**Background**

Railway repair shops rebuild worn flanged wagon parts by submerged-arc surfacing. They need a welding cell, with a mechanised head over a work table that turns and tilts. The usual part has a 260 mm barrel and a 590 mm flange, 18 mm thick, at its top. It is 396 mm tall.

**Goals**

- Surface the flange's top face and its rim in one clamping, each lying level under the arc.
- Carry 500 kg on a table at least 800 mm across. The load's centre of gravity lies up to 200 mm above the table and 100 mm off its axis. Tilt 90° within 30 s.
- Weld at 1,000 A continuously with 3 to 5 mm wire, fed at 60 to 400 m/h.
- Surface at 15 to 80 m/h, along a line or on a turning part.
- Travel at least 1 m, with electrode height constant within 1 mm. Cross that distance within 10 s when not welding.
- Lean the electrode 20° each way along the travel.
- Hold 70 kg of wire and 20 kg of flux, and recover unused flux.
- Keep the head's controls within 1.85 m above the operator's footing. Provide for a 100 kg operator and 150 kg of waiting parts.

**Constraints**

- 60 cells a year, each built to order; a middle-priced product.
- Floor area 3.2 × 3.0 m, height 3.3 m, and no unit over 800 kg. Parts arrive by overhead crane.
- The customer supplies 380 V three-phase at 16 A, a separate 1,000 A rectifier, air at 0.5 MPa and M20 floor anchors.
- Two shifts in welding dust, with upkeep by shop fitters. Any stop button must cut all drives and the arc.
- The maker has a general fabrication, machining, gear-cutting, painting and electrical shop. Foundries, forges, moulders, spinners, heat treaters and component dealers supply it.

The designer's answer:

## What the flange asks of the head

With the table level, the arc works 396 mm above it. Tilted 90°, the rim's crest lies 295 mm above the tilt axis. The head therefore needs powered travel and lift, and a cross slide that reaches the table's axis.

I estimate the empty head at 320 kg. With 80 kg of wire and 35 kg of flux it weighs 435 kg.

## Choosing the layout

| Choice | Option | Result |
|---|---|---|
| Head support | Column and 1.5 m boom | 435 × 9.81 × 1.5 = 6.4 kN m at the column; loses |
| | Bridge over the table's centre | Blocks the crane hook; loses |
| | **Two posts, carriage in front** | About 1.5 kN m at the rail, with the weight 0.35 m ahead |
| Travel speed | Inverter alone | 15 m/h up to 360 m/h is 24:1; weak and hot when slow |
| | **Change gears and a rapid clutch** | Mains frequency fixes the welding speed |
| Tilt drive | Hydraulic cylinder | Needs a pump and a lock valve |
| | **Worm gears and toothed sector** | Hold themselves |
| Current return | Spindle bearings | The current pits the rollers |
| | **Brushes on a copper ring** | Bypass the bearings |

## Hanging the head on one rail

Two flanged 120 mm wheels, 520 mm apart, carry the weight on a 20 × 50 mm rail. Rollers on the rail's front and in an upper channel, 484 mm higher, take the tipping moment: 1.5 / 0.484 = 3.1 kN, shared by two rollers at each level.

The rail and its 80 × 40 × 4 mm beam have I ≈ 450,000 mm⁴. On a free 1.64 m span, two wheel loads of 2.13 kN would sag it 3.6 mm. Knee braces meet the beam about 0.63 m in from each post, and one wheel in that span sags it only 0.12 mm.

## Two speeds from one travel motor

A 0.25 kW motor drives a 32:1 worm, a change pair and a 25.5:1 worm at each wheel. Pairs from 18/62 to 61/19 give 11 to 125 m/h. A crossed-helical pair bypasses the slow stage for 0.26 m/s.

Rolling resistance at 3% is 128 N, and I allow 100 N for cables. That takes 228 × 0.264 = 60 W, or about 135 W from the motor at 45% efficiency. Even at 500 N the clutch carries 500 × 0.06 / 25.5 / 0.6 = 2 N m of its 5 N m.

## Reaching down to the tilted rim

A 90 mm quill moves 250 mm on a Tr24 × 4 screw, bringing the contact tip from 1,278 to 1,028 mm above the floor. The rim needs about 217 mm of that. Raising 1 kN takes about 2.4 N m at the screw; the motor gives 1.7 × 11.25 × 0.6 = 11 N m. The screw locks itself.

The cross slide runs on two 25 mm rods, moved by a hand knob. It moves 75 mm forward and 175 mm back, 15 mm past the table's axis.

## Feeding a live wire

A knurled 40 mm roll pushes the wire. The spring gives 1.1 kN, and the lever's 78:48 mm arms make that 1.8 kN on the wire. Feeding at 600 N needs 12 N m at the roll. The fastest pair is the worst case: 1.7 × 64 × 19/61 × 0.4 = 13.6 N m.

Laminate sleeves isolate the roll and the tilting head plate. The wire runs from a ceramic eyelet through two telescoping plastic tubes, so it touches nothing earthed.

## Turning and tilting half a tonne

**Turn.** An off-centre part needs 500 × 9.81 × 0.1 = 490 N m on the tilted table; the drive is rated at 780 N m. Its 100:1 gearbox and 7:1 ring give 2 rpm. An inverter suits this axis, because the speed must follow the part's diameter.

**Tilt.** The load's centre is 307 mm above the axis and up to 100 mm to its side, so 323 mm away: 500 × 9.81 × 0.323 = 1.6 kN m. The faceplate adds 0.2 kN m, against 3.0 kN m rated. Tilting 90° takes 21 s.

**Spindle.** Two taper roller bearings sit in an iron housing. At 90° the moment at its flange is 2.2 kN m, so the worst of six M10 screws on a 194 mm circle sees 4 × 2,200 / (6 × 0.194) = 7.6 kN, against roughly 27 kN of preload in class 8.8.

## Carrying 1,000 A

Two 150 mm² cables feed the nozzle at 3.3 A/mm². Four 40 mm brushes have 50 cm² in all, or 20 A/cm². They run on a copper ring screwed to the faceplate's bright underside.

## Flux, hoses and controls

Flux falls from the hopper through telescoping pipes and a 32 mm hose to the nozzle's funnel. An air ejector sucks unused flux back through a strainer. A filter vents the hopper, so flux still falls.

Cables and the air hose climb the right post and hang from rings on a wire; a clamp on the carriage tows them. The highest control is 2,029 mm above the floor, so the operator stands on a 360 mm platform.

## Materials and processes at 60 a year

| Pieces | Material | Process and what it asks |
|---|---|---|
| Posts, beam, braces, cradle, side plates, platforms | S235 | Sawn or laser-cut, some folded; welded |
| Rail | S355 | Sawn; stop holes tapped |
| Carriage body, lift sleeve, saddle, gear and spindle housings | Cast iron | Sand-cast with draft and 2.5 mm stock, then machined; one worm-box pattern serves 180 a year |
| Gearbox lids and caps, motor lanterns | Cast iron | Turned from continuous-cast bar |
| Worms; worm wheels | 16MnCr5; phosphor bronze | Turned, case-hardened; hobbed |
| Running wheels, change gears, ring, sector | 42CrMo4 | Turned or laser-cut; gears hobbed; change gears, ring, sector and pinions hardened |
| Axles, quill, spindle | C45 | Turned and ground |
| Feed rolls | Tool steel O1 | Turned, hardened, bores ground |
| Nozzle; contact tip | Brass; copper | Sawn tube, drilled; turned, flats milled |
| Faceplate | S235 | Plasma-cut from 45 mm plate, faced both sides to 40 mm |
| Hopper | DC01 | Cone and crown spun, barrel rolled |
| Box shells; fronts | DC01; A356 | Rolled and seam-welded; sand-cast |

Motors, positioner gearboxes, clutch, bearings, lead screws, brushes and switchgear are bought.

## Assembly and service

1. Weld the frame. Run the carriage on from the rail's end, then fit the stops.
2. Add lift, cross slide and feed unit, then boxes, hopper and reel.
3. Hang the cradle in its cabinet; fit the table, then the brushes.
4. Set the platforms and the contactor cabinet.

Two screws free each brush from below with the table in place. The welding contactor comes out through a side hatch.

## Check against the brief

The changes still called for below aren't in the model; all hold up its release.

| Target | Verdict |
|---|---|
| Face and rim in one clamping | Reach met; about 25 mm of lift and 52 mm of travel remain before the switches at the rim. The clamping waits for the hold-down named below |
| 500 kg, offsets, tilt time | Partly met: the drives carry it, but not yet the jaws, whose grip at 90° is to be tested. Friction alone mustn't hold half a tonne: a positive hold-down must back the jaws, and where it grips without covering the flange has to be worked out |
| Table 800 mm | Met: 920 mm |
| 1,000 A continuous | Not met: two feed cables of 150 mm² side by side carry about 2 × 580 × 0.8 = 930 A, so a third must join them and each of the two pairs at the rectifier, and the cables' rings and clamps, now full, must grow; the four return cables of 70 mm² carry about 4 × 355 × 0.65 = 920 A, so they must be 120 mm², as 95 mm² carries only 4 × 430 × 0.65 × 0.87 = 970 A in a shop at 40 °C. Where the thicker bundles run, and how they bend under the tilting cradle, has to be worked out. Heating of the bundled cables is to be tested |
| Wire 3 to 5 mm, 60 to 400 m/h | Met: 48 to 530 m/h; the fitted tip suits 4 mm, and tips for 3 and 5 mm lie in the tool box |
| Surfacing 15 to 80 m/h | Travel met. Table reaches 98 m/h on 260 mm; motor cooling at 15 m/h on the rim to be tested |
| Travel 1 m, within 10 s | Met: 1,114 mm between switches, about 4 s |
| Height within 1 mm | Not met: the rail isn't machined after welding, and the tipping moment bends posts, beam and channel, which tilts the head and may alone use up the 1 mm. The rail must be screwed on and set level after welding, and the frame stiffened; how much has to be worked out, and the height then tested |
| Lean 20° | ±25°; to be tested in the slide's last 45 mm forward, where the flux hose limits the lean one way; if less than 20° remains, the hose must be longer |
| 70 kg wire, 20 kg flux | Met: 80 kg; 22 litres below the return inlet, about 26 kg |
| Flux recovery | To be tested |
| Controls within 1.85 m | Met: 1.67 m above the platform |
| Operator, waiting parts | Decks are rated at 1,200 and 2,600 N. With someone on the right one slinging the parts it sees 250 × 9.81 = 2.45 kN, which on the middle of a bare 4 mm sheet would bring it near its yield point. Three 30 mm square tubes run across under the sheet, and each can take the whole load: 2,600 × 638 / 4 / 2,400 = 173 MPa, against 235 at yield. Tube and skirts then sag by about 5 mm, even without the sheet's help. With the whole load at its middle, a long skirt and 60 mm of sheet see 2,600 × 1,268 / 4 / 4,000 = 206 MPa. The left deck's longest tube sees 1,200 × 1,174 / 4 / 2,400 = 147 MPa |
| Floor and height | Met: 2.76 × 2.60 m without supply cables; 2.94 m |
| Units under 800 kg | Positioner estimated at 620 kg; to be weighed |
| Crane loading | Partly met: the head parked at the right clears the hook line by about 0.2 m, less than the flange's 295 mm radius, so the part must come in from the front, below the head; the carriage's corner stands 180 mm behind the hook line and 94 mm to its right, so the rail must run √(295² − 180²) − 94 = 140 mm further right, plus room for swing; the longer span's sag has to be worked out with the frame's stiffness |
| Stop cuts drives and arc | Drives: met. A single line contactor could stick, so there are two in series, and a safety relay that checks both. Arc: not met if the welding contactor sticks. The relay has a contact free to switch off the rectifier too; whether the customer's rectifier has an input for this must be checked, and a cable laid to it |
| 380 V at 16 A, M20 anchors | Met: five motors, 1.85 kW in all, draw about 1,850 / (√3 × 380 × 0.45) = 6 A, and the transformer at most 1 A; the post feet have 22 mm holes |
| Two shifts in dust | Not shown: gearboxes and quill are sealed, but the cabinet's louvres need filter mats, and the life of worms and bearings has to be worked out |
| Middle price | Not costed; to be done before release |

Trade-offs I accept, and points still open:

- The 260 mm barrel can't be surfaced with the table tilted. With 40 mm of wire showing, the tip would have to go 133 mm lower.
- At full lift the tip is only 50 mm above the usual part, so much taller parts don't fit.
- At full lean one way the flux inlet's fall drops from 52° to 31°, and flux may hang there. At the 20° asked for it is 36°. This stays open: if flux hangs in a test, the inlet must be steeper.
- The tilt teeth see about 880 MPa on their flanks, where the unhardened steel stands roughly 750 MPa for long. As they hold the load in mid-tilt, sector and pinion are induction-hardened. They move seldom, but wear needs watching.
- The worms' flanks aren't ground; their wear is to be tested.
- Rapid travel must stop within 45 mm of the switch, at 0.78 m/s², without a brake. The drag reckoned above gives only 228 / 435 = 0.52 m/s²; unless the worms' friction is shown to add the rest, the motor needs a brake. This is to be tested.
- The right platform limits the left cabinet door to 60°.

design.py (build123d, millimetres) builds the pieces and their assembly, and ends with product, the parts list, where each made piece names the folder of its shop programs. Part 1 of 7:

FILE: design.py
"""Submerged-arc welding head on a two-post frame, over a tilting positioner."""

import functools
from contextlib import contextmanager
from math import acos, asin, atan, ceil, cos, degrees, pi, radians, sin, sqrt, tan

from build123d import *


# Materials and finishes
STEEL, S355, SHEET, C45 = "mild steel S235", "structural steel S355", "steel DC01", "steel C45"
FREE, CASE, CHROMOLY, TOOL = "free-cutting steel 11SMnPb30", "case-hardening steel 16MnCr5", "alloy steel 42CrMo4", "tool steel O1"
IRON, ALLOY, BRONZE, BRASS = "cast iron", "aluminium A356", "phosphor bronze", "brass C360"
LAMINATE = "phenolic laminate"
RED, GREY, BLUE, BLACK, YELLOW = "#b8281a paint", "#7d8698 paint", "#55707a paint", "#17171a paint", "#d9a626 paint"
BRIGHT, DARK, BROWN, RUBBER = "steel", "blackened steel", "#5a3520 plastic", "black rubber"

# Standards: ISO metric threads, clearance holes, counterbores and heads; DIN 6885 keys; ball bearings
PITCH = {3: 0.5, 4: 0.7, 5: 0.8, 6: 1, 8: 1.25, 10: 1.5, 12: 1.75, 16: 2, 20: 2.5}
CORE = {3: 2.5, 4: 3.3, 5: 4.2, 6: 5, 8: 6.8, 10: 8.5, 12: 10.2, 16: 14, 20: 17.5}
CLEAR = {3: 3.4, 4: 4.5, 5: 5.5, 6: 6.6, 8: 9, 10: 11, 12: 13.5, 16: 17.5, 20: 22}
COUNTERBORE = {4: 8, 5: 9.5, 6: 11, 8: 15, 10: 18, 12: 20}
CAP_HEAD = {3: 5.5, 4: 7, 5: 8.5, 6: 10, 8: 13, 10: 16, 12: 18, 16: 24}
HEXAGON = {4: (7, 2.8, 3.2), 5: (8, 3.5, 4.7), 6: (10, 4, 5.2), 8: (13, 5.3, 6.8), 10: (16, 6.4, 8.4), 12: (18, 7.5, 10.8), 16: (24, 10, 14.8), 20: (30, 12.5, 18)}  # flats, head, nut
PAN_HEAD = {3: (5.6, 2.4), 4: (8, 3.1), 5: (9.5, 3.7), 6: (12, 4.6)}
WIDE_WASHER = {5: (15, 1.2), 6: (18, 1.6), 8: (24, 2), 10: (30, 2.5), 12: (37, 3), 16: (50, 3)}  # ISO 7093
WASHER_T = {6: 1.6, 8: 1.6, 10: 2}  # ISO 7089
KEY = {11: (4, 4, 2.5, 1.8), 12: (4, 4, 2.5, 1.8), 14: (5, 5, 3, 2.3), 15: (5, 5, 3, 2.3), 16: (5, 5, 3, 2.3), 25: (8, 7, 4, 3.3), 35: (10, 8, 5, 3.3)}  # width, height, in shaft, in hub
BEARING = {6200: (10, 30, 9, 16.4), 6202: (15, 35, 11, 21.4), 6205: (25, 52, 15, 33.6)}  # bore, outside, width, inner ring
LEAD_IN, SLIP, RUN = 0.5, 0.02, 0.06  # chamfer; what comes off a shaft for a slip fit and for a running fit
CLAMP_FOOT = 5  # what a cable clamp has under its cable
GLAND = {4: 12, 7: 16, 10: 20, 14: 25, 16: 25, 18: 32, 23: 32}  # a cable's diameter, and the thread of its gland, EN 62444
GLAND_THREAD_L, GLAND_NUT_T, GLAND_H = 16, 5, 26
TIGHT = 0.012  # m5: what a journal has over its bearing's bore
DRAFT, POCKET_DRAFT, STOCK = 1.2, 2, 2.5  # castings: degrees outside and inside, machining stock
EDGE_BREAK = 0.3  # filed off the cut edges of sheet that a hand meets, before painting

# Frame
POST_X, POST_W, POST_D, POST_WALL, POST_TOP = 900, 160, 100, 5, 2600
FOOT, FOOT_T, ANCHOR_PITCH, POST_CAP_T = 300, 20, 240, 5  # feet, for M20 anchors that are set in the shop's floor
RAIL_L, RAIL_W, RAIL_H, RAIL_Y, RAIL_TOP = 1960, 20, 50, -90, 2110
BEAM_W, BEAM_H = 80, 40
GUIDE_W, GUIDE_H, GUIDE_WALL = 100, 50, 6
GUSSET_H, GUSSET_T = 180, 10
BRACE, BRACE_FOOT_Z, BRACE_TOP_Z = 50, 1465, 2095
MAST, MAST_T, MAST_Z, ROPE_Y, ROPE_Z = 40, 12, (2480, 2880), 65, 2810
STOP_L, STOP_H, STOP_SCREWS, BUFFER_D, BUFFER_L, BUFFER_Z = 44, 55, (20, 35), 18, 15, 2150
FLAG_L, FLAG_H, FLAG_LEAD = 80, 15, 45  # the flags switch the travel off this far before the buffers
BUNDLE_X, BUNDLE_D, BUNDLE_CLAMPS_Z = 880, 54, (450, 1500, 2450)  # cables up the right post's back
POST_EARTH = (840, POST_D, 220)
RING_X, RING_Z = (640, 450, 290), ROPE_Z - 27
RAIL_FOOT = RAIL_TOP - RAIL_H
BRACE_L = round((BRACE_TOP_Z - BRACE_FOOT_Z) * sqrt(2))
ROPE_L = 2 * (POST_X + POST_W / 2 + 25)

# Worm stages: normal module, starts, teeth of the wheel, pitch diameter of the worm
WHEEL_STAGE, LIFT_STAGE, FEED_STAGE, SLOW_STAGE = (1.5, 2, 51, 28.1), (1.75, 4, 45, 21.8), (1.25, 1, 64, 24.9), (1.5, 1, 32, 26.9)
THROAT = 6  # how far the axles' and the feed's wheels wrap their worms beyond the axis; these worms are just under the hobs' size
CENTRES, SLOW_CENTRES = 52.5, 37.5
CHANGE_MODULE, CHANGE_TEETH, CHANGE_CENTRES, CHANGE_HUB, CHANGE_L = 1.25, (31, 49), 50, 14, 26  # the other pairs, 18/62 to 61/19, lie in the tool box
RAPID_MODULE, RAPID_TEETH, RAPID_HELIX = 1, (23, 30), -45  # left-handed, so that rapid and slow travel run the same way
MOTOR_RPM = 1400

# Worm box, the same at both wheels and on the lift: z is the output axis, the worm lies along x
BOX_HALF, BOX_Y, BOX_Z, BOX_POCKET, BOX_PILOT, BOX_FLOOR = 62, (-62, 90), (-40, 34), 95, 100, -19
BOX_BOLTS, LID_SCREWS, LID_TOP, BOX_PARTING = [(-52, -52), (52, -52), (-52, 80), (52, 80)], (111, 6), 44, BOX_FLOOR - 1
BOX_DOWELS, DOWEL_DEPTH, DOWEL_SLOT = [(24, 80), (-38, -52)], 10, 12
HUB, JOURNAL = 18, 33  # the output bearings lie between these, on both sides
WHEEL_HUB_D, LID_RELIEF = 40, 0.5  # a lid bears on its flange, and its spigot stays off the pilot's floor
WORM_SHOULDER, WORM_JOURNAL, WORM_END, WORM_TIP = 45, 56, 71, 88
CAP_SCREWS, CAP_SPIGOT, CAP_T, GUARD_D, GUARD_SEAT = (49, 4, 45), 6, 8, 30, 3
LANTERN_L, COUPLING_L, MOTOR_FLANGE, MOTOR_SPIGOT, MOTOR_BOLTS, MOTOR_SHAFT = 50, 41, 140, 95, (115, 4, 45), 23  # IEC 63 B5
MOTOR_D, MOTOR_L, MOTOR_BOX = 112, 165, (64, 92, 66)  # terminal box: width, reach, place along the motor

# Carriage
WHEEL_D, WHEEL_FLANGE, WHEEL_W, WHEEL_X, WHEEL_SEAT = 120, 134, 33, (-120, 400), 47.5
AXLE_Z, LINE_Y = RAIL_TOP + WHEEL_D / 2, RAIL_Y - WHEEL_SEAT - WHEEL_W / 2
LINE_Z, BODY_BACK = AXLE_Z - CENTRES, LINE_Y + BOX_Z[0]
BODY_X, BODY_Z, BODY_FRONT, BODY_WALL, BODY_FLOOR = (-325, 461), (2005, 2255), -300, 16, 12
BODY_CLAMPS = [(-260, 2100), (-260, 2200), (200, 2080), (320, 2130)]  # sunk holes by which it is screwed to the machine
COLUMN_X, COLUMN_Y, COLUMN_BOLTS_X, COLUMN_BOLTS_Z = 70, -392, 84, (2045, 2135, 2225)
PAD_X, PAD_TOP, PAD_BOLTS = (275, 425), 2284, ((295, 405), (-222, -262))
ROLLER_D, ROLLER_X, ROLLER_BLOCK, ROLLER_BLOCK_Z = 52, (40, 270), (70, 30, 90), 2046
HOOK_T, HOOK_PLAY, HOOK_SCREWS_Y = 8, 0.6, (-158, -116)
MAST_FOOT_Z, MAST_BOLTS_Z, MAST_TUBE, MAST_HEAD_Z, MAST_PLATE = (2140, 2255), (2158, 2238), (120, 60), 2525, (16, 20)
GUIDE_ROLLERS = [(-120, GUIDE_WALL + ROLLER_D / 2 - GUIDE_W), (120, GUIDE_WALL + ROLLER_D / 2 - GUIDE_W), (0, -GUIDE_WALL - ROLLER_D / 2 - 0.8)]
TRAVEL_SWITCH_X, SWITCH_GAP = 60, 1.2  # each switch is set by its thread
TOW_ARM, TOW_ARM_L, TOW_AT = 30, 190, (280, -100, 2330)  # the clamp that draws the festoon along
CABLE_HOLES = ((196, 2200), (236, 2200), (276, 2205), (316, 2205), (288, 2163))
WHEEL_REACH = RAIL_L / 2 - STOP_L - BUFFER_L - sqrt((WHEEL_D / 2) ** 2 - (AXLE_Z - BUFFER_Z - BUFFER_D / 2) ** 2)
TRAVEL = (round(-WHEEL_REACH - WHEEL_X[0]), round(WHEEL_REACH - WHEEL_X[1]))
FLAG_X = [COLUMN_X + end + way * (TRAVEL_SWITCH_X + FLAG_L / 2 - FLAG_LEAD) for way, end in zip((-1, 1), TRAVEL)]

# Travel reducer: z runs along the line shaft from the right worm box, y is up
REDUCER_X, REDUCER_Y, REDUCER_L, REDUCER_FLOOR, UPRIGHT_Z = (-84, 42), (-98, 56), 145, 18, 73
REDUCER_SCREWS, REDUCER_DOWELS = [(-76, -89), (-76, 47), (34, -89), (34, 47)], [(-76, -20), (0, 48)]
END_PLATE_TOP, END_PLATE_T, END_PILLARS, PILLAR_L, COVER_T = 114, 20, [(-58, 80), (-58, -62)], 30, 1.5
CLUTCH_Z, CLUTCH_L, CLUTCH_D, CLUTCH_PINS, CLUTCH_PIN_L, CLUTCH_GLAND = 85, 49, 56, 14, 14, (12, 126)
CLUTCH_MIDDLE, CLUTCH_STOP_DEPTH = CLUTCH_Z + CLUTCH_L / 2, 7
OIL_FILLER, OIL_LEVEL, OIL_DRAIN = (18, 31), (-22, 110), (5, 125)  # 0.6 litre of oil, in which the clutch's plates dip 6 deep

# Lift: an iron sleeve on the carriage, and a quill in it
SLEEVE_Z, SLEEVE_D, SLEEVE_CORE, SLEEVE_GUIDE, SLEEVE_FLANGE, SLEEVE_PAD = (1850, 2292), 116, 100, 145, 16, 64
QUILL_D, QUILL_BORE, QUILL_Z, QUILL_SCREWS, NUT_PLATE_D, NUT_PLATE_T = 90, 66, (1828, 2266), (78, 4, 45), 95, 12
LIFT, LIFT_LEAD, LIFT_SCREW_L, DOG_Z, NUT_SCREWS = 250, 4, 335, 1875, (48, 4)
LIFT_COLLAR, LIFT_PIN = -50, 6
SLEEVE_NIPPLE_Z, SLEEVE_PLUG_Z = 90, 365  # for the quill's guide, and for the screw while the quill is down
BESIDE_WORK = -570  # the travel at which the nozzle can sink past the part on the table
SLEEVE_L, SLEEVE_BACK = SLEEVE_Z[1] - SLEEVE_Z[0], BODY_FRONT - COLUMN_Y
LIFT_SWITCH_Z = [QUILL_Z[1] + NUT_PLATE_T / 2 - drop for drop in (0, LIFT)]
POST_BOLTS = ((-24, 24), (2160, 2255))
SLEEVE_CLAMPS = [(x, z) for x in (-COLUMN_BOLTS_X, COLUMN_BOLTS_X) for z in (240, 330)]  # holes by which it is screwed to the machine

# Cross slide
CROSS = (-75, 175)  # the rods run on behind, until the nozzle passes the table's axis
CROSS_LEAD, SLIDE_X, SLIDE_Y, SLIDE_Z, ROD_D, ROD_X = 4, 15, -500, 1788, 25, 38  # the rods lie clear of the wire at full tilt
SADDLE_L, BASE_T, END_BLOCK, END_BOLTS_X, HANGER_X, HANGER_BOLTS = 100, 15, (116, 20, 48), 19, 120, 28
STAY_SCREWS_X, STAY_T = (134, 154), 6
ROD_L, ROD_Y = SADDLE_L + CROSS[1] - CROSS[0] + 2 * END_BLOCK[1], SLIDE_Y + sum(CROSS) / 2
BASE_Z = QUILL_Z[0] - BASE_T
END_Y = (ROD_Y - (ROD_L - END_BLOCK[1]) / 2, ROD_Y + (ROD_L - END_BLOCK[1]) / 2)

# Wire feed: z is the feed roll's axis, toward the front; y is up
FEED_X, FEED_Y, FEED_Z, FEED_TOP, FEED_BACK, FEED_SHOULDER = 160, -542, 1593, 100, -85, 51
FEED_PLATE_Y, FEED_PLATE_Z, FEED_PLATE_T = (-45, 110), (-98, 42), 12
FEED_PLATE_SCREWS, FEED_PILLAR = [(-32, 12), (-32, -32), (88, 18), (88, -68)], (12, -28)  # as (y, z)
FEED_NIPPLE = (35, 0)
NOSE_D, NOSE_Z, INSULATOR_D, HEAD_Z, TILT = 52, (48, 76), 60, (52, 72), 25
ROLL_D, ROLL_W, ROLL_BORE, CORE_D, PRESSURE_D, WIRE_D, WIRE_Z = 40, 18, 31, 26, 42, 4, 98
PRESSURE_X, LEVER_SWING = 43.8, (-3.3, 1.6)  # on 4 mm wire; from no wire to 5 mm wire
LEVER_PIVOT, LEVER_Z, LEVER_EDGE = (50, 48), (76, 88), 56
LEVER_STOCK, LEVER_PLAY = 15, 0.3  # the lever is faced on both sides, so that its end play holds
PIVOT_D, PIVOT_THREAD, LEVER_EYE, ROLL_PIN_D, ROLL_BUSH = 20, 16, 18, 14, (10, 14, 10)
SPRING_Y, SPRING_Z, SPRING_L, SPRING_SEAT_T, ABUTMENT_X, ABUTMENT_H = -30, 83, 40, 6, (110, 126), 25
SPRING_X = (LEVER_EDGE + SPRING_SEAT_T, LEVER_EDGE + SPRING_SEAT_T + SPRING_L)
STRAIGHTENER_Y, STRAIGHTENER_X, STRAIGHT_ROLLS, STRAIGHT_SCREWS = (66, 160), (-20, 20), [(8.7, 82), (34.5, 113), (8.7, 144)], [(-10, 97), (-10, 129)]
SETTER_X, SETTER_Y, SETTER_SCREWS = (24, 72), (86, 140), [(59, 99), (59, 127)]  # the middle roll's block shifts by 2 each way
CLAMP_X, CLAMP_Y, CLAMP_SCREWS, PINCH_X, TILT_SCREW_X = (-14, 66), (-84, -46), [(-3, -55), (-3, -75)], 48, -42
NOZZLE_D, NOZZLE_BORE, NOZZLE_Y, LUG_Y, FUNNEL_Y = 22, 8, (-285, -34), -113, -288
TIP_D, TIP_L, TIP_STUD, TIP_FLATS, TIP_MOUTH = 20, 30, 14, 17, 8.5  # flats for a spanner; the mouth is wider than the nozzle's bore; tips for 3 and 5 mm wire lie in the tool box
INLET_AZIMUTH, INLET_SLOPE, INLET_L = 42, 52, 80
CLAMP_WASHER_T = 4
WIRE_X = (ROLL_D + WIRE_D) / 2
SOCKET, SOCKET_SCREWS_X, FERRULE = (32, 14, 58), 9, (12, 9)  # holds the wire's sleeve on the head plate
SLEEVES, GUIDE_AT, GUIDE_T, GUIDE_BODY = (16, 10), (226, -642, 2244), 6, (40, 50)  # the guide holds its upper end before the boxes
EYELET, EYELET_BELL = (16, 14, 32, 14), 40  # shank and head, each across and high; degrees that it leads the wire round

# Wire reel
REEL_X, REEL_Y, REEL_Z, REEL_D, REEL_W, REEL_T = 140, -645, 2637, 600, 106, 2
REEL_DISH, REEL_HOLES, REEL_HOLE_D, REEL_BOLTS, REEL_POST_T = (250, 330), (450, 8, 3), 62, (88, 4, 45), 25
REEL_HUB_Z, REEL_SPRING_L = (-45, 20), 22
POST_FRONT = COLUMN_Y - SLEEVE_PAD - REEL_POST_T

# Flux hopper
HOPPER_X, HOPPER_Y, HOPPER_R, HOPPER_T, SHELF_T = 350, -380, 182, 2, 10
CONE_H, BARREL_H, CROWN_H, NECK_D, NECK_H, NECK_SCREWS = 112, 207, 52, 150, 76, (167, 4, 45)
EJECTOR_X, EJECTOR_BOX, EJECTOR_AT = (200, 450), (80, 70), 265
EJECTOR_BODY, SUCTION_AHEAD, SPIGOT_D, SPIGOT_L, SPIGOT_DROP = 40, 14, 25, 100, 45  # the jet sucks flux up and blows it into the hopper
EXHAUST_D, VENT_D, VENTS_X, FILTER_L = 50, 30, (330, 370, 410), 80  # the air leaves through the filter, so the hopper stays at room pressure
EJECTOR_FLANGE, EJECTOR_SCREWS, DIFFUSER_L = (50, 4), (37, 2, 45), 36  # nozzle and diffuser unscrew, to clear the chamber or when they are worn
STRAINER_L, STRAINER_MESH = 30, 3  # flux passes, slag stays on the work
FILLER_D, FILLER_L, FILLER_R = 60, 50, 134  # on the back of the crown
HOLSTER, HOLSTER_AT, PICKUP_L, PICKUP_GRIP = (38, 6, 60), (-148, 2120), 240, 80  # behind the left box
PIPE_X, PIPE_Y, PIPE_D, PIPE_FOOT, SLIP_PIPE_D, SLIP_PIPE_Z = 325, -402, 32, 1880, 40, (1815, 2180)  # the upper pipe pours into the lower one
FLUX_HOSE, HOSE_WALL, HOSE_TOP, CUFF_L, CLIP_W = 32, 4, 1745, 25, 12
TAIL_L, TAIL_SPIGOT = 95, 10  # the hose is long enough for the whole cross slide; with the slide set far back, it is pushed up this tail to take in its slack
VALVE_Z, VALVE_L, VALVE_D, VALVE_AZIMUTH, COLLAR_W, VALVE_SPRING_L = 1785, 300, 10, -85, 10, 16
VALVE_HUB, VALVE_PIN, FLAP_D, FLAP_T, FLAP_SWING, FLAP_PIN = (16, 20), 4, 36, 3, 60, 6  # the flap shuts the hopper's floor, and the pipes below it run empty
CONDUIT_D, CONDUIT_AT = 76, (335, -396)  # keeps flux dust out of the right box
FLAP_R = sqrt((HOPPER_X - PIPE_X) ** 2 + (HOPPER_Y - PIPE_Y) ** 2)
FLAP_ANGLE = 180 + degrees(atan((HOPPER_Y - PIPE_Y) / (HOPPER_X - PIPE_X)))
SHELF_TOP = PAD_TOP + SHELF_T
BARREL_Z = SHELF_TOP + HOPPER_T + CONE_H
CROWN_TOP = BARREL_Z + BARREL_H + CROWN_H + HOPPER_T
NECK_Z = CROWN_TOP + 8 + 1 + 4
EJECTOR_Z = NECK_Z + NECK_H + 3 + EJECTOR_BOX[1] / 2

# Control boxes: z points to the front from each box's back, y up
CASE_W, CASE_H, CASE_R, CASE_T, CASE_Z, CASE_FRONT, BACK_T, FRONT_H, FRONT_WALL = 350, 448, 20, 2, 2059, -620, 5, 17, 5
LEFT_BOX_X, RIGHT_BOX_X, HOOD_L, SEAM, LUG_T = 10, 433, 80, 0.2, 6
LEFT_SHELL_L = POST_FRONT - CASE_FRONT - FRONT_H - BACK_T
RIGHT_SHELL_L = BODY_FRONT - CASE_FRONT - FRONT_H - BACK_T - HOOD_L
FRONT_SCREWS = [(x * (CASE_W / 2 - 17), y * (CASE_H / 2 - 17)) for x in (-1, 1) for y in (-1, 1)]
FRONT_SPOT = 1.5  # spot faces under their heads, through the cast skin
STRUT_X, STRUT_BOLT_X, RIGHT_BOX_BOLTS_X, RIM_BOLTS_Z = -85, -110, (290, 435), (2013, 2247)
SHELL_SCREWS, HOOD_SCREWS = [(174, 77), (174, 200)], [(80, 30)]  # in the right box's outer side, as (y, z) of each strip
METERS, METER_STUDS, LAMP, HALT, STOP = [(-42, -77), (54, -77)], 28, (-79, 27), (127, -99), (121, -174)
BUTTONS = [(x, -170) for x in (-100, -55, -10, 35, 80)]  # left, right, up, down, weld
SELECTORS = {"Inch selector": (-140, -170), "Travel selector": (-135, -77), "Rapid selector": (-135, -124), "Air selector": (-135, -30)}
LEFT_EARTH, RIGHT_EARTH = (130, -130), (-130, 20)
BACK_GLANDS = {"left limit": (4, 374, 2222), "right limit": (4, 374, 2196), "clutch": (4, 374, 2126), "lift": (10, 368, 2160), "control": (18, 336, 2208), "earth": (7, 336, 2124),
               "travel": (10, 331, 2162), "upper welding": (23, 284, 2208), "lower welding": (23, 284, 2160)}  # cable, x and z: the right box is shut all round
BOARD, BOARD_AT, BOARD_HOLES, STANDOFF_L = (170, 130), (-70, 35), [(x, y) for x in (-80, 0, 80) for y in (-60, 60)], 10
BOARD_TERMINALS = {"link": (40, 58), "limits": (-40, 58), "jog": (-40, -58), "weld": (40, -58)}
STARTERS, SHUNT_AT, HEAD_TERMINALS, DEVICE_FOOT = [(75, y) for y in (62, -48, -158)], (-14, 60), (82, 158), 5.5
LINK_Y, LINK_Z, SWITCH_HOLE = -506, 2170, (-60, 2200)  # where cables pass between the boxes, and into the left one
NAME_FRAME, HATCH_FRAME = ((-135, 143), (10, 183)), ((-82, 103), (-200, -10))

# Positioner: the tilt axis runs along y through x = 0
TABLE_Y, TILT_Z, TABLE_D, TABLE_Z, TABLE_TILT = -480, 725, 920, (792, 832), 90
CABINET_HALF, CABINET_X, CABINET_TOP, SIDE_T, NOSE_R, THROAT_X, TOP_T, WALL_T = 450, 720, 780, 10, 55, 400, 6, 4
SKID, SKID_X, SKID_Y, PARTITION_X, INNER_HALF = (120, 60), -150, 480, 450, CABINET_HALF - SIDE_T
ANCHOR_LUG, ANCHOR_LUG_X = 70, (-110, 300)
BOSS_D, BOSS_Y, TRUNNION_D = 90, (396, 482), 50  # the boss lies between these distances from the middle
BUSH_FLANGE, SHIM_T, GREASE_Y = 2.8, 3, 471  # the shims are peeled to suit the welded cradle and cabinet
CHEEK_Y, CHEEK_T, CRADLE_HALF, CRADLE_Z, DECK_T = 370, 20, 210, (545, 650), 20
SPINDLE_D, HOUSING_D, HOUSING_Z, HOUSING_BOLTS, TAPER = 80, 160, (562, 758), (194, 6), (125, 29)  # bearings 32016
HOUSING_FLANGE, HOUSING_BORE = (220, 16), 114
SPINDLE_CAP, SPINDLE_SEAL_W, HOUSING_NIPPLE_Z = (100, 14), 12, 610
CUP_GRIP, CONE_GRIP = 0.06, 0.03  # P7 and m6; the lower cone slides, to set the play
FACEPLATE_STOCK = 45  # levelled plate, flat within 2; both faces are milled, and the underside stays bright for the slip ring
FACEPLATE_CHAMFER = 1  # on both edges of the rim
FACEPLATE_CLAMPS = (400, 4, 45)  # holes by which it is screwed to the machine
FACING_CLAMPS = (720, 4)  # sunk holes that hold it while it is faced; they end up in the floors of the T-slots
FACE_BOLTS, T_SLOT, T_SLOT_FROM, TABLE_ANGLE = (150, 6), (18, 15, 30, 12), 140, 41  # T-slots DIN 650 18: throat, its depth, head, its height
RING_GEAR, RING_BOLTS, SECTOR, GEAR_T = (4, 126, 18), (462, 8, 22.5), (5, 112, 17), 25  # module and teeth
RING_DOWELS, RING_DOWEL_DEPTH, TURN_PILOT = (RING_BOLTS[0], 2, 45), 12, 80
TURN_PINION = (25, 28)  # bore and width; its teeth and the ring's are induction-hardened
TILT_PINION_Z, TILT_WASHER = (12, 59), (50, 6)  # from the gear motor's face; the pinion's teeth and the sector's are induction-hardened
TILT_DOG, TILT_BLOCK, TILT_OVERRUN = (245, -136), (40, 25, 20), 1  # a screw's head in the sector meets a block just past the tilt switch
SECTOR_SPAN, SECTOR_BOLTS, PINION_ANGLE = (-130, -20), [(-90, -105), (-90, -160), (150, -105), (150, -160)], -30
SLIP_RING, SLIP_RING_T, BRUSHES, BRUSH_D, BRUSH_L = (270, 406), 6, (325, 4, 45), 40, 50  # 20 A a cm2
HOLDER_D, HOLDER_FLANGE, HOLDER_SCREWS, HOLDER_TURNS = 56, (96, 20), 76, (135, 45, 135, 45)  # the holders come from below, and each brush drops out with its cap
BRUSH_CAP, BRUSH_LUG, PIGTAIL_END, BRUSH_WIRE, BRUSH_COIL = (40, 8, 96), (22, 4, 17, 50), (17, 22), 2.5, 37
BRUSH_SPRING_Z = (CRADLE_Z[1] - DECK_T - HOLDER_FLANGE[1], TABLE_Z[0] - SLIP_RING_T - BRUSH_L)
RETURN_D, RETURN_BUNDLE, RETURN_CLAMP_Y, SKID_CLAMP_X = 15, 36, 235, -100  # the four return cables are clamped on cradle and skid, with a loop between
TURN_CENTRES, TILT_CENTRES = RING_GEAR[0] * sum(RING_GEAR[1:]) / 2, SECTOR[0] * sum(SECTOR[1:]) / 2
TILT_PINION = (TILT_CENTRES * cos(radians(PINION_ANGLE)), TILT_Z + TILT_CENTRES * sin(radians(PINION_ANGLE)))
TURN_BOLTS, TILT_BOLTS = (95, 4, 45), (130, 4, 45)
DOORWAY, DOORWAY_Z, DOOR_T, DOOR_GAP, HINGE_Z = 365, (150, 695), 2, 3, (232, 625)
LOCK_L, LOCK_SQUARE, LOCK_BAR, LOCK_LAP, LOCK_TURN, DOOR_STRIP = 18, 8, (20, 4), 20, 30, (30, 160, 645)  # behind the doors
LOUVRE, LOUVRE_COLUMNS, LOUVRE_ROWS = (70, 12, 6), (-42, 42), [z + 22 * k for z in (205, 550) for k in range(6)]
SIDE_METER, SIDE_LAMP, SIDE_SWITCH, NAME_PLATE, DATA_PLATE = (630, 730), (675, 690), (657, 628), (329, 623), (647, 505)
INVERTER, TRANSFORMER, BREAKER, FUSES, EARTH_RELAY, SAFETY_RELAY = (90, 170, 150), (130, 110, 120), (128, 90, 70), (54, 80, 70), (70, 80, 70), (45, 100, 110)
PANEL_PARTS = {"Inverter": (-200, 560), "Transformer": (-200, 290), "Breaker": (200, 600), "Motor starter": (30, 570), "Terminal strip": (30, 290),
               "Fuse block": (-325, 290), "Earth relay": (315, 470), "Safety relay": (315, 610)}
PARTITION_HOLES, FAR_ENTRIES = [(-60, 430), (60, 430)], [(520, 130), (580, 130), (640, 130), (520, 430)]  # for cables
PENDANT_D, CONTROL_D, MAINS_D, WELDING_D = 14, 18, 16, 23  # cables
TILT_SWITCHES, SECTOR_NOTCH = [(160, -19), (95, -30)], (108, -119)  # radius and angle; each switch loses the sector at one end of the tilt
NIP_GAP, TILT_GUARD_D, TILT_GUARD_T, TILT_GUARD_PILLARS, TURN_GUARD_D, TURN_GUARD_FOOT = 4, 150, 20, [(64, 0), (0, -64)], 140, 8
AIR_VALVE, AIR_VALVE_AT, PANEL_EARTH, DOOR_EARTH, CRADLE_CLAMP = (40, 50, 70), (-590, 280), (200, 290), (130, 420), (280, 590)
JAW, JAW_R, JAW_BOLTS_R, JAW_Z = (130, 130, 16, 80), 165, (218, 268), 930
JAW_RIB_T, JAW_RIB_H, JAW_RIB_INSET = 10, 100, 5
WORK_D, WORK_FLANGE, WORK_FLANGE_T, WORK_TOP = 260, 590, 18, 1228

# Platforms, waiting parts and the contactor cabinet
RIGHT_DECK_X, RIGHT_DECK_Y, RIGHT_DECK_Z, RIGHT_LEG = (1056, 1694), (-1844, -576), 270, (63, 6)
LEFT_DECK_X, LEFT_DECK_Y, LEFT_DECK_Z, LEFT_LEG, NOTCH = (-620, 570), (-1650, -940), 360, (45, 4), (-225, -1190)
DECK_SHEET, RIGHT_SKIRT, LEFT_SKIRT = 4, 62, 34
LEG_PAD_T, LEG_PAD_RIM = 4, 4
BEARER, BEARER_WALL = 30, 3  # square tubes under both decks; on the left they carry the inner corner
WAITING = [(1190, -1672), (1545, -1665)]
YELLOW_X, YELLOW_Y, YELLOW_H, YELLOW_T, YELLOW_LIP = (-620, -220), (120, 730), 900, 1.5, 24
RHEOSTAT_AT, RHEOSTAT, WELD_CONTACTOR = (-405, 312), (310, 325, 272), (220, 300, 200)
YELLOW_PORT_D, YELLOW_EARTH, LID_PLAY, LID_LUG, LID_LUG_Y = 60, (-130, -240), 2, 20, 100
YELLOW_HOLES, YELLOW_PORT_Z, YELLOW_PORTS = [(-290, 660), (-280, 580)], 130, (85, 160)  # cable entries
HATCH_W, HATCH_Z, HATCH_T, HATCH_LAP, CLINCH_D = 584, (27, 750), 2, 30, 8.7  # contactor, link and terminals are reached through the right side


# ---------------------------------------------------------------- features

SIDES = {"+X": (1, 0, 0), "-X": (-1, 0, 0), "+Y": (0, 1, 0), "-Y": (0, -1, 0), "+Z": (0, 0, 1), "-Z": (0, 0, -1)}
MIDDLE = [(0, 0)]
STANDING = (Align.CENTER, Align.CENTER, Align.MIN)
PIECES, FEATURES = {}, []


def piece(name, entry):
    """Enters a piece in the parts list, builds it once, and keeps its feature tree for the machine programs."""
    PIECES[name] = entry

    def wrap(build):
        @functools.cache
        @functools.wraps(build)
        def make():
            FEATURES.clear()
            part = build()
            make.features = list(FEATURES)
            return part

        make.name = name
        return make

    return wrap


def made(name, material, finish, **words):
    return piece(name, {"folder": name.lower().replace(" ", "_"), "material": material, "finish": finish, **words})


def bought(name, sold_as, finish, material=STEEL, **words):
    return piece(name, {"bought": sold_as, "finish": finish, "material": material, **words})


def note(kind, **sizes):
    FEATURES.append({"kind": kind, **sizes})


def thread(d, start, end, male=False, pitch=None):
    return {"male": male, "d": d, "pitch": pitch or PITCH[d], "from": list(start), "to": list(end)}


def at(origin, z="+Z", x=None):
    """A place at origin, with its z and x along the sides or vectors named."""
    z = Vector(SIDES.get(z, z))
    x = SIDES.get(x, x) or ((0, 1, 0) if abs(z.X) > 0.9 else (1, 0, 0))
    return Plane(origin, x_dir=x, z_dir=z).location


def on(side, level, spots=MIDDLE, frame=Location()):
    """Places on a face that looks toward side, z pointing out of it. Spots are the two other coordinates."""
    k = "XYZ".index(side[1])
    return [frame * at((*spot[:k], level, *spot[k:]), side) for spot in spots]


def ring(diameter, count, start=0, centre=(0, 0)):
    turns = [radians(start + 360 * k / count) for k in range(count)]
    return [(centre[0] + diameter / 2 * cos(t), centre[1] + diameter / 2 * sin(t)) for t in turns]


def grid(us, vs):
    return [(u, v) for u in us for v in vs]


def both(size, middle=0):
    return (middle - size, middle + size)


def outline(corners):
    """A sketch through corners (x, y), or (x, y, radius) where they are rounded."""
    with BuildSketch() as s:
        with BuildLine():
            Polyline(*[c[:2] for c in corners], close=True)
        make_face()
        for x, y, radius in [c for c in corners if len(c) > 2 and c[2]]:
            fillet(s.vertices().sort_by_distance((x, y, 0))[0], radius)
    face = s.sketch.face()
    return face if face.normal_at().Z > 0 else -face


def panel(xs, ys, radius=0):
    return outline([(xs[0], ys[0], radius), (xs[1], ys[0], radius), (xs[1], ys[1], radius), (xs[0], ys[1], radius)])


def disc(d, centre=(0, 0)):
    return Pos(*centre) * Face(Wire.make_circle(d / 2))


def block(xs, ys, zs, radius=0, mode=Mode.ADD):
    extrude(Pos(0, 0, zs[0]) * panel(xs, ys, radius), zs[1] - zs[0], dir=(0, 0, 1), mode=mode)


def pegs(places, d, height, mode=Mode.ADD):
    with Locations(*places):
        Cylinder(d / 2, height, align=STANDING, mode=mode)


def plate(sketch, thickness, z=0):
    """A piece cut from sheet or plate, lying on z."""
    note("plate", sketch=sketch, thickness=thickness, z=z)
    extrude(Pos(0, 0, z) * sketch, thickness, dir=(0, 0, 1))


def window(sketch, thickness):
    note("window", sketch=sketch)
    extrude(sketch, thickness, dir=(0, 0, 1), mode=Mode.SUBTRACT)


def break_edges(cut):
    """Both sides of a sheet's cut edge."""
    chamfer(cut.filter_by(Plane.XY), EDGE_BREAK)


def flange(start, end, reach, t, radius, broken=0):
    """A square bend upward on the edge start-end of a sheet on z = 0, which lies to its left; reach is the flange's outside height."""
    note("flange", start=Vector(start), end=Vector(end), reach=reach, radius=radius)
    along = Vector(*end) - Vector(*start)
    out = along.normalized().cross(Vector(0, 0, 1))
    rim = [(radius + t, reach - broken), (radius + t - broken, reach), (radius + broken, reach), (radius, reach - broken)]
    corners = [(-1, 0), (radius + t, 0, radius + t), *dict.fromkeys(rim), (radius, t, radius), (-1, t)]
    plane = Plane(Vector(start), x_dir=out, z_dir=out.cross(Vector(0, 0, 1)))
    extrude(plane * outline(corners), along.length, dir=along.normalized())


def tray(xs, ys, reach, t, radius, broken=0):
    """A sheet with four flanges folded up; xs and ys are its outside sizes."""
    (x0, x1), (y0, y1) = [(a + radius + t, b - radius - t) for a, b in (xs, ys)]
    plate(panel((x0, x1), (y0, y1)), t)
    corners = [(x0, y0), (x1, y0), (x1, y1), (x0, y1)]
    for start, end in zip(corners, corners[1:] + corners[:1]):
        flange(start, end, reach, t, radius, broken)


def sawn(length, mitre=0, **section):
    """A length of stock along z from 0; both ends are mitred inward by mitre, about y."""
    note("sawn", length=length, mitre=mitre, section=section)
    w, h, wall, r = (section.get(k, 0) for k in ("w", "h", "wall", "r"))
    sketch = {
        "rect": lambda: panel(both(w / 2), both(h / 2)),
        "box": lambda: panel(both(w / 2), both(h / 2), r) - panel(both(w / 2 - wall), both(h / 2 - wall), max(r - wall, 0)),
        "angle": lambda: outline([(0, 0), (w, 0), (w, wall), (wall, wall), (wall, h), (0, h)]),
        "channel": lambda: panel(both(w / 2), (0, h)) - panel(both(w / 2 - wall), (wall, h)),
        "round": lambda: disc(section["d"]),
        "tube": lambda: disc(section["d"]) - disc(section["d"] - 2 * wall),
    }[section["type"]]()
    extrude(sketch, length, dir=(0, 0, 1))
    if mitre:
        split(bisect_by=Plane.XY.rotated((0, -mitre, 0)), keep=Keep.TOP)
        split(bisect_by=Plane.XY.offset(length).rotated((0, mitre, 0)), keep=Keep.BOTTOM)


def steps(z, *lands, inside=False, lead=LEAD_IN):
    """A turned contour from z on: lands are (diameter, z at the end) or tapers (diameter, z, diameter at the end). Proud corners get a lead-in."""
    way, points = -1 if inside else 1, []
    ends = [(land[0], land[-1] if len(land) > 2 else land[0]) for land in lands]
    for k, (land, (first, last)) in enumerate(zip(lands, ends)):
        drop = [way * (first - ends[k - 1][1]) if k else 99, way * (last - ends[k + 1][0]) if k + 1 < len(lands) else 99]
        c0, c1 = [lead if step > 2 * lead + 0.3 and first == last > 0 and land[1] - z > 3 * lead else 0 for step in drop]
        points += [(first - 2 * way * c0, z), (first, z + c0), (last, land[1] - c1), (last - 2 * way * c1, land[1])]
        z = land[1]
    return [p for p, q in zip(points, [None] + points) if p != q]


def bore(z, *lands, **words):
    return steps(z, *lands, inside=True, **words)


def turned(outside, inside=None, mode=Mode.ADD):
    """Revolves about z what lies between the outer and the inner contour, both as (diameter, z)."""
    inside = inside or [(0, outside[0][1]), (0, outside[-1][1])]
    note("turned", outside=outside, inside=inside)
    corners = [(d / 2, z) for d, z in outside + inside[::-1]]
    revolve(Plane.XZ * outline([p for p, q in zip(corners, corners[-1:] + corners) if p != q]), Axis.Z, mode=mode)


def spun(mandrel, t):
    """A shell of thickness t over a mandrel of corners (r, z) or (r, z, radius); it lies outside and below the mandrel."""
    with BuildLine() as line:
        Polyline(*[c[:2] for c in mandrel])
    wire = line.wire()
    for r, z, radius in [c for c in mandrel if len(c) > 2]:
        wire = wire.fillet_2d(radius, [wire.vertices().sort_by_distance((r, z, 0))[0]])
    edges = [e for e in wire.order_edges()]
    if (edges[0] @ 0 - Vector(*mandrel[0][:2])).length > 1e-4:
        edges = [e.reversed() for e in edges[::-1]]
    note("spun", edges=edges, thickness=t)
    skin = lambda e, u: e @ u + (e % u).cross(Vector(0, 0, 1)) * t
    outer = [Edge.make_line(skin(e, 0), skin(e, 1)) if e.geom_type == GeomType.LINE else Edge.make_three_point_arc(*(skin(e, u) for u in (0, 0.5, 1))) for e in edges]
    rims = [Edge.make_line(e @ u, skin(e, u)) for e, u in ((edges[0], 0), (edges[-1], 1))]
    revolve(Plane.XZ * Face(Wire(edges + outer + rims)), Axis.Z)


def hole(kind, places, corners, **sizes):
    """Cuts a hole of the contour (diameter, depth) at each place."""
    note(kind, places=list(places), **sizes)
    tool = Solid.revolve(Plane.XZ * outline([(0, 0), *[(d / 2, -z) for d, z in corners], (0, -corners[-1][1])]), 360, Axis.Z)
    with Locations(*places):
        add(tool, mode=Mode.SUBTRACT)


def drill(places, d, depth):
    hole("drill", places, [(d, 0), (d, depth)], d=d, depth=depth)


def step_drill(places, d, depth, pilot):
    """Opens a hole's mouth; the drill's point leaves the step sloping."""
    hole("drill", places, [(d, 0), (d, depth), (pilot, depth + (d - pilot) / 2 / tan(radians(59)))], d=d, depth=depth)


def ream(places, d, depth):
    hole("ream", places, [(d, 0), (d, depth)], d=d, depth=depth)


def line_ream(places, d, depth):
    """Reamed after welding, in line with its fellow."""
    hole("line ream", places, [(d, 0), (d, depth)], d=d, depth=depth)


def jig_grind(places, d, depth):
    """Drilled under size, and ground after hardening."""
    drill(places, d - 0.3, depth)
    hole("ground", places, [(d, 0), (d, depth)], d=d, depth=depth)


def lead_in(places, d):
    hole("chamfer", places, [(d + 2 * LEAD_IN, 0), (d, LEAD_IN)], d=d, depth=LEAD_IN)


def seat(places, d, depth, cored=0, fit=True, lead=LEAD_IN):
    """A bored seat with a lead-in, or without fit a milled recess; cored is the hole that is there already."""
    hole("seat", places, [(d, 0), (d, depth)], d=d, depth=depth, cored=cored, fit=fit)
    if fit and lead:
        lead_in(places, d)


def tap(places, m, depth, pitch=None):
    """A thread at its major diameter; the core hole goes three pitches deeper."""
    core, deep = round(m - pitch, 1) if pitch else CORE[m], depth + 3 * (pitch or PITCH[m])
    hole("tap", places, [(m, 0), (m, depth), (core, depth), (core, deep)], m=m, depth=depth, d=core, deep=deep, pitch=pitch or PITCH[m])


def grease_port(places, depth):
    """The thread for a nipple, drilled on through the wall."""
    drill(places, CORE[6], depth)
    tap(places, 6, 8)


def spot_face(places, m, sunk):
    hole("flat", places, [(COUNTERBORE[m], 0), (COUNTERBORE[m], sunk)], d=COUNTERBORE[m], depth=sunk)


def counterbore(places, m, depth, sunk):
    drill(places, CLEAR[m], depth)
    spot_face(places, m, sunk)


def countersink(places, m, depth):
    head = round(2.24 * m + 0.1, 1)
    hole("countersink", places, [(head, 0), (CLEAR[m], (head - CLEAR[m]) / 2), (CLEAR[m], depth)], d=CLEAR[m], depth=depth, head=head)


def slot(place, length, width, depth):
    """An end-milled slot along the place's x."""
    note("slot", place=place, length=length, width=width, depth=depth)
    extrude(place * panel(both(length / 2), both(width / 2), width / 2 - 1e-3), depth, dir=-Plane(place).z_dir, mode=Mode.SUBTRACT)


def dowel_seats(z, spots, depth):
    """In an underside: the first dowel places the piece; the second stands in a slot that points at the first, and only clocks it."""
    placing, clocking = [Vector(*spot, z) for spot in spots]
    ream([at(placing, "-Z")], 6, depth)
    slot(at(clocking, "-Z", placing - clocking), DOWEL_SLOT, 6 + SLIP, DOWEL_DEPTH + 1)


def keyseat(d, z, length, angle=0):
    slot(Rot(0, 0, angle) * at((d / 2, 0, z), "+X", "+Z"), length, KEY[d][0], KEY[d][2])


def keyway(d, z0, z1):
    note("keyway", width=KEY[d][0], to=d / 2 + KEY[d][3], z=(z0, z1))
    block((0, d / 2 + KEY[d][3]), both(KEY[d][0] / 2), (z0, z1), mode=Mode.SUBTRACT)


def as_cast(shape, **words):
    """Marks the raw casting; what follows is machined."""
    note("casting", shape=shape, **words)


def face_off(side, level):
    note("face", side=side, level=level)
    split(bisect_by=Plane(on(side, level)[0]), keep=Keep.BOTTOM)


def tub(sketch, top, bottom, draft=DRAFT, radius=0, mode=Mode.ADD):
    """A drafted body or pocket that narrows from top down to bottom, where its edge is rounded."""
    with BuildPart(mode=Mode.PRIVATE) as p:
        extrude(Pos(0, 0, top) * -sketch, top - bottom, taper=draft)
        if radius:
            fillet(p.edges().group_by(Axis.Z)[0], radius)
    add(p.part, mode=mode)


def cast_body(sketch, bottom, parting, top, radius=3):
    """A block that is widest at its parting, with draft both ways and a rounded foot."""
    tub(sketch, parting, bottom, radius=radius)
    extrude(Pos(0, 0, parting) * sketch, top - parting, taper=DRAFT)


def teeth(module, count, z0, z1, helix=0, backlash=0.1, span=None):
    """Hobs involute teeth of 20 degrees into a blank: a tooth stands on +x midway up the face. span: the degrees that a sector covers."""
    note("teeth", module=module, count=count, z=(z0, z1), helix=helix, backlash=backlash)
    slant = cos(radians(helix))
    pitch, pressure = module * count / slant / 2, atan(tan(radians(20)) / slant)
    base, root, over = pitch * cos(pressure), pitch - 1.25 * module, pitch + 1.2 * module
    involute = lambda a: tan(a) - a
    half = lambda r: (pi / 2 + backlash / module) / count - involute(pressure) + involute(acos(min(base / r, 1)))
    radii = [max(base, root) + (over - max(base, root)) * f for f in (0, 0.12, 0.35, 0.65, 1)]
    polar = lambda r, a: Vector(r * cos(a), r * sin(a))
    edges = [Edge.make_spline([polar(r, way * half(r)) for r in radii]) for way in (1, -1)]
    edges += [Edge.make_line(polar(r, half(r)), polar(r, -half(r))) for r in (root, over)]
    if base > root:
        edges += [Edge.make_line(polar(root, way * half(root)), polar(base, way * half(base))) for way in (1, -1)]
    gap = Face(Wire(edges))
    if base > root + module / 2:
        gap = gap.fillet_2d(0.52 * module, gap.vertices().sort_by(Axis.X)[:2])  # what the hob's tip leaves
    length = z1 - z0 + 0.4
    twist = degrees(length * tan(radians(helix)) / pitch)
    gap = Pos(0, 0, z0 - 0.2) * Rot(0, 0, -twist / 2) * gap
    gap = Solid.extrude_linear_with_rotation(gap, (0, 0, z0 - 0.2), (0, 0, length), twist) if helix else Solid.extrude(gap, (0, 0, length))
    turns = [(k + 0.5) * 360 / count for k in range(count)]
    add([Rot(0, 0, a) * gap for a in turns if not span or span[0] < a < span[1]], mode=Mode.SUBTRACT)


def worm_thread(stage, z0, z1):
    """Cuts a right-handed worm between z0 and z1; a groove passes +x at z = 0."""
    module, starts, _, d = stage
    slant = cos(radians(lead_angle(stage)))
    lead, slope = pi * module / slant * starts, tan(radians(20)) / slant
    root, over = d / 2 - 1.2 * module, d / 2 + 1.1 * module
    half = lambda r: lead / starts / 4 + 0.04 * module + (r - d / 2) * slope
    note("worm", lead=lead, starts=starts, root=2 * root, tip=2 * half(root), angle=2 * degrees(atan(slope)), z=(z0, z1))
    section = Plane.XZ * outline([(root, -half(root)), (over, -half(over)), (over, half(over)), (root, half(root))])
    turn = Solid.sweep(section, Edge.make_helix(lead, lead, d / 2), is_frenet=True)
    turns = ceil((z1 - z0) / lead + 1 / starts)
    first = (z0 + z1 - turns * lead) / 2
    for start, k in grid(range(starts), range(turns)):
        add(Pos(0, 0, first + k * lead) * Rot(0, 0, 360 * (first / lead + start / starts)) * turn, mode=Mode.SUBTRACT)


def lead_angle(stage):
    module, starts, _, d = stage
    return degrees(asin(module * starts / d))


def worm_teeth(stage, z0, z1):
    # The lift's and the slow stage's wheels carry under 100 N in use; they are hobbed right through, without a throat
    teeth(stage[0], stage[2], z0, z1, helix=round(lead_angle(stage), 2), backlash=0.06 * stage[0] * stage[1])


def throated_teeth(stage, z0):
    """A hob like the worm is fed in from z0 and stops at z = 0. It leaves a throat beyond, in which the worm bears along a line; the open side twists into mesh."""
    module, starts, count, d = stage
    slant, backlash, hob = cos(radians(lead_angle(stage))), 0.06 * module * starts, d / 2 + 1.25 * module
    pitch, slope, advance = module * count / slant / 2, tan(radians(20)) / slant, module * starts / slant / 2
    note("teeth", module=module, count=count, z=(z0, THROAT), helix=round(lead_angle(stage), 2), backlash=backlash, throat=hob)
    involute, heights = lambda a: tan(a) - a, [0, 0.3, 0.9, 1.7, 2.6]

    def section(z):
        """A tooth gap at the height z: what the rack of the hob's section there rolls out."""
        off, flanks = max(z, 0), []
        reach, root = sqrt(d**2 / 4 + off**2), pitch + d / 2 - sqrt(hob**2 - off**2)
        middle = advance * (atan(2 * off / d) + 2 * (z - off) / d)
        half = (pi * module / 2 + backlash) / slant / 2 - (reach - d / 2) * slope
        for way in (1, -1):
            pressure = atan(slope * d / 2 / reach + way * advance * off / reach**2)
            turn = lambda r: middle / pitch + way * (half / pitch - involute(pressure) + involute(acos(min(pitch * cos(pressure) / r, 1))))
            flanks.append(Edge.make_spline([Vector(r * cos(turn(r)), r * sin(turn(r)), z) for r in (root + module * h for h in heights)], parameters=heights))
        return Wire([flanks[0], Edge.make_line(flanks[0] @ 1, flanks[1] @ 1), flanks[1].reversed(), Edge.make_line(flanks[1] @ 0, flanks[0] @ 0)])

    open_side, throat = [Solid.make_loft([section(end * k / 3) for k in range(4)]) for end in (z0 - 0.2, THROAT + 0.2)]
    gap = open_side.fuse(throat)
    add([Rot(0, 0, (k + 0.5) * 360 / count) * gap for k in range(count)], mode=Mode.SUBTRACT)


def wheel_tip(stage):
    return round(stage[0] * (stage[2] / cos(radians(lead_angle(stage))) + 2), 1)


def wheel_lead(stage):
    return pi * stage[0] * stage[2] / sin(radians(lead_angle(stage)))


# ---------------------------------------------------------------- standard parts


def hexagon(flats, z0, z1):
    extrude(Pos(0, 0, z0) * outline(ring(flats / cos(pi / 6), 6)), z1 - z0, dir=(0, 0, 1))


@functools.cache
def cap_screw(m, length):
    with BuildPart() as p:
        turned(steps(-length, (m, 0), (CAP_HEAD[m], m), lead=0.4)[:-4] + [(CAP_HEAD[m], 0), (CAP_HEAD[m], 0.9 * m), (CAP_HEAD[m] - 0.2 * m, m)])
        extrude(Pos(0, 0, 0.45 * m) * outline(ring(0.9 * m, 6)), m, dir=(0, 0, 1), mode=Mode.SUBTRACT)
    return p.part


@functools.cache
def hex_bolt(m, length):
    with BuildPart() as p:
        turned([(m - 1, -length), (m, 0.5 - length), (m, 0)])
        hexagon(HEXAGON[m][0], 0, HEXAGON[m][1])
    return p.part

@functools.cache
def sunk_screw(m, length):
    with BuildPart() as p:
        turned([(m - 1, -length), (m, 0.5 - length), (m, -0.62 * m), (2.24 * m, 0)])
        extrude(outline(ring(0.7 * m, 6)), 0.4 * m, dir=(0, 0, -1), mode=Mode.SUBTRACT)
    return p.part


@functools.cache
def pan_screw(m, length):
    d, high = PAN_HEAD[m]
    with BuildPart() as p:
        turned([(m - 0.8, -length), (m, 0.4 - length), (m, 0), (d, 0), (d, 0.45 * high), (0.6 * d, high)])
        for size in ((0.55 * d, 0.8), (0.8, 0.55 * d)):
            block(both(size[0] / 2), both(size[1] / 2), (high / 2, high), mode=Mode.SUBTRACT)
    return p.part


@functools.cache
def set_screw(m, length):
    with BuildPart() as p:
        turned([(m - 1.2, -length), (m, 0.6 - length), (m, 0)])
        extrude(outline(ring(0.58 * m, 6)), 0.5 * m, dir=(0, 0, -1), mode=Mode.SUBTRACT)
    return p.part


@functools.cache
def nut(m, thin=False):
    with BuildPart() as p:
        hexagon(HEXAGON[m][0], 0, m / 2 if thin else HEXAGON[m][2])
        Cylinder(m / 2, 3 * m, mode=Mode.SUBTRACT)
    return p.part


@functools.cache
def lock_nut(m):
    flats, _, high = HEXAGON[m]
    with BuildPart() as p:
        hexagon(flats, 0, high)
        with Locations((0, 0, high)):
            Cone(0.47 * flats, 0.4 * flats, 0.3 * m, align=STANDING)
        Cylinder(m / 2, 3 * m, mode=Mode.SUBTRACT)
    return p.part


@functools.cache
def press_stud(m, length):
    with BuildPart() as p:
        turned([(m, 0), (m, length - 0.5), (m - 1, length)])
    return p.part


@functools.cache
def clinch_nut():
    with BuildPart() as p:
        turned(steps(-0.9, (CLINCH_D, 0), (11, 4), lead=0), bore(-0.9, (6, 4), lead=0))
    return p.part


@bought("Earth stud", "weld-on earth stud M6 x 16 with a 20 mm flange", "copper", threads=[thread(6, (0, 0, 16), (0, 0, 2), True)])
def make_earth_stud():
    with BuildPart() as p:
        turned(steps(0, (20, 2), (6, 16), lead=0))
    return p.part


@bought("Earth lug", "toothed ring lug 4 to 16 mm2 for M6", "copper", "copper")
def make_earth_lug():
    with BuildPart() as p:
        extrude(disc(12) + panel((0, 12), both(2.5)) - disc(6.4), 1)
        pegs([at((8, 0, 2.8), "+X")], 5.6, 10)
    return p.part


@functools.cache
def cable_clamp(d):
    """Its weld plate lies on z = 0; the cable runs along y."""
    with BuildPart() as p:
        block(both(d / 2 + 8), both(15), (0, d + 12), 2)
        drill(on("+Y", 15, [(0, d / 2 + CLAMP_FOOT)]), d, 30)
    return p.part


@functools.cache
def wide_washer(m):
    d, t = WIDE_WASHER[m]
    with BuildPart() as p:
        extrude(disc(d) - disc(m + 0.4), t)
    return p.part


@functools.cache
def washer(m):
    with BuildPart() as p:
        extrude(disc(2 * m) - disc(m + (0.5 if m > 8 else 0.4)), WASHER_T[m])
    return p.part


@functools.cache
def grommet(d):
    """Its collar lies on z = 0."""
    with BuildPart() as p:
        turned(steps(-6, (1.03 * d, 0), (d + 8, 3)), bore(-6, (d - 4, 3)))
    return p.part


@functools.cache
def dowel(d, length):
    with BuildPart() as p:
        turned(steps(0, (d, length)))
    return p.part


@functools.cache
def key(width, height, length):
    with BuildPart() as p:
        block(both(length / 2), both(width / 2), (0, height), width / 2 - 1e-3)
    return p.part


@functools.cache
def inner_ring(number):
    d, _, width, land = BEARING[number]
    with BuildPart() as p:
        turned(steps(0, (land, width), lead=0), bore(0, (d, width)))
    return p.part


@functools.cache
def outer_ring(number):
    _, d, width, land = BEARING[number]
    with BuildPart() as p:
        turned(steps(0, (d, width)), bore(0, (d - 6, 0.5), (land + 0.1, width - 0.5), (d - 6, width), lead=0))
    return p.part


@functools.cache
def lip_seal(d, outside, width=7):
    with BuildPart() as p:
        turned(steps(0, (outside, width)), bore(0, (d + 4, 3, d), (d, 4), (d + 2, width), lead=0))
    return p.part


@functools.cache
def hose_cuff(d):
    """The end of a hose, which goes on along z."""
    with BuildPart() as p:
        turned(steps(0, (d + 2 * HOSE_WALL, CUFF_L)), bore(0, (d - 0.3, CUFF_L), lead=0))
    return p.part


@functools.cache
def hose_clip(d):
    """It is drawn tight on a hose of that bore; its worm housing lies toward x."""
    r = d / 2 + HOSE_WALL
    with BuildPart() as p:
        block((r, r + 9), both(8), (0, CLIP_W), 2)
        pegs(on("+Y", 8, [(r + 5, CLIP_W / 2)]), 7, 6)
        block(both(1, r + 5), (13, 25), both(10, CLIP_W / 2))  # thumb plate
        extrude(disc(2 * r + 1.4), CLIP_W)
        extrude(disc(2 * r - 0.2), CLIP_W, mode=Mode.SUBTRACT)
    return p.part


@functools.cache
def cable_gland(d):
    """Its shoulder lies on z = 0."""
    m = GLAND[d]
    with BuildPart() as p:
        turned(steps(-GLAND_THREAD_L, (m, 8), (m + 3, GLAND_H - 5), (m + 3, GLAND_H, d + 3), lead=0), bore(-GLAND_THREAD_L, (m - 5, 8), (d, GLAND_H), lead=0))
        extrude(outline(ring((m + 4) / cos(pi / 6), 6)) - disc(m - 5), 4, dir=(0, 0, 1))
    return p.part


@functools.cache
def gland_nut(m):
    with BuildPart() as p:
        extrude(outline(ring((m + 5) / cos(pi / 6), 6)) - disc(m), GLAND_NUT_T, dir=(0, 0, 1))
    return p.part


@bought("Clutch gland", "cable gland M12 x 1.5 for 4 mm cable", "nickel", BRASS, threads=[thread(12, (0, 0, 0), (0, 0, -8), True, 1.5)])
def make_clutch_gland():
    with BuildPart() as p:
        turned(steps(-8, (12, 5), (15, 16), (15, 20, 9), lead=0), bore(-8, (8, 5), (4, 20), lead=0))
        extrude(outline(ring(15 / cos(pi / 6), 6)) - disc(8), 3, dir=(0, 0, 1))
    return p.part


@bought("Grease nipple", "grease nipple DIN 71412 A M6 x 1", "zinc steel", threads=[thread(6, (0, 0, 0), (0, 0, -5.5), True)])
def make_grease_nipple():
    with BuildPart() as p:
        turned([(5, -5.5), (6, -5), (6, 3), (4.5, 4), (4.5, 6), (6.5, 7.5), (6.5, 8.5), (4, 10.5)])
        hexagon(7, 0, 3)
    return p.part


def listed(name, sold_as, **words):
    PIECES.setdefault(name, {"bought": sold_as, **words})
    return name


# ---------------------------------------------------------------- fitting

PLACES, BODIES, JOINS, BENCHES = {}, {"frame": []}, [], [[]]
JOINTS, COUPLES, STOPS, SPRINGS, MOUNTED, EARTHS = [], [], [], [], [], {}
FASTENERS = {"Cap screw": "ISO4762", "Hex bolt": "ISO4017", "Sunk screw": "ISO10642", "Pan screw": "ISO7045", "Set screw": "ISO4026"}


def point(frame, *local):
    return [round(v, 3) for v in (frame * Pos(*local)).position]


def way_of(frame, side="+Z"):
    return [round(v, 5) + 0.0 for v in (frame * Pos(SIDES.get(side, side))).position - frame.position]


def copy_of(name, body, place):
    PLACES.setdefault(name, []).append(place)
    copy = f"{name}-{len(PLACES[name])}"
    BODIES.setdefault(body, []).append(copy)
    return copy


def step(copies, way, **words):
    if "path" in words:
        words.pop("travel", None)
    BENCHES[-1].append({"put": copies, **({"from": way} if BENCHES[-1] and "path" not in words else {}), **words})


def put(name, body, places, side="+Z", travel=150, words=None, **joins):
    """Fits copies of a piece to a body. Each comes from that side of its own place; joins name the copies that it is fixed to."""
    copies, ways = [], {}
    for place in places if isinstance(places, list) else [places]:
        copies.append(copy_of(name, body, place))
        ways.setdefault(tuple(way_of(place, side)), []).append(copies[-1])
    for kind, others in joins.items():
        JOINS.extend([copy, other, kind] for copy in copies for other in ([others] if isinstance(others, str) else others))
    for way, some in ways.items():
        step(some, list(way), travel=travel, **(words or {}))
    return copies if isinstance(places, list) else copies[0]


def unit(parts, place, side="+Z", travel=150, **words):
    """Fits the parts (piece, body) of one bought unit in one step."""
    copies = [copy_of(name, body, place) for name, body in parts]
    step(copies, way_of(place, side), travel=travel, **words)
    return copies


def join(first, second, kind):
    JOINS.append([first, second, kind])


@contextmanager
def bench(name, way=(0, 0, 1), travel=200, **words):
    """What is put inside is built aside, and then fitted as one."""
    BENCHES.append([])
    yield
    steps_of_group = BENCHES.pop()
    BENCHES[-1].append({"group": name, "steps": steps_of_group})
    first = not any("put" in s for s in BENCHES[-1])
    BENCHES[-1].append({"put": ["@" + name], **({} if first or "path" in words else {"from": list(way), "travel": travel}), **words})


def screws(kind, m, length, body, places, travel=0, **words):
    name = listed(f"{kind} M{m}x{length}", f"{FASTENERS[kind]} M{m}x{length}")
    return put(name, body, places, travel=travel or length + 2, **words)
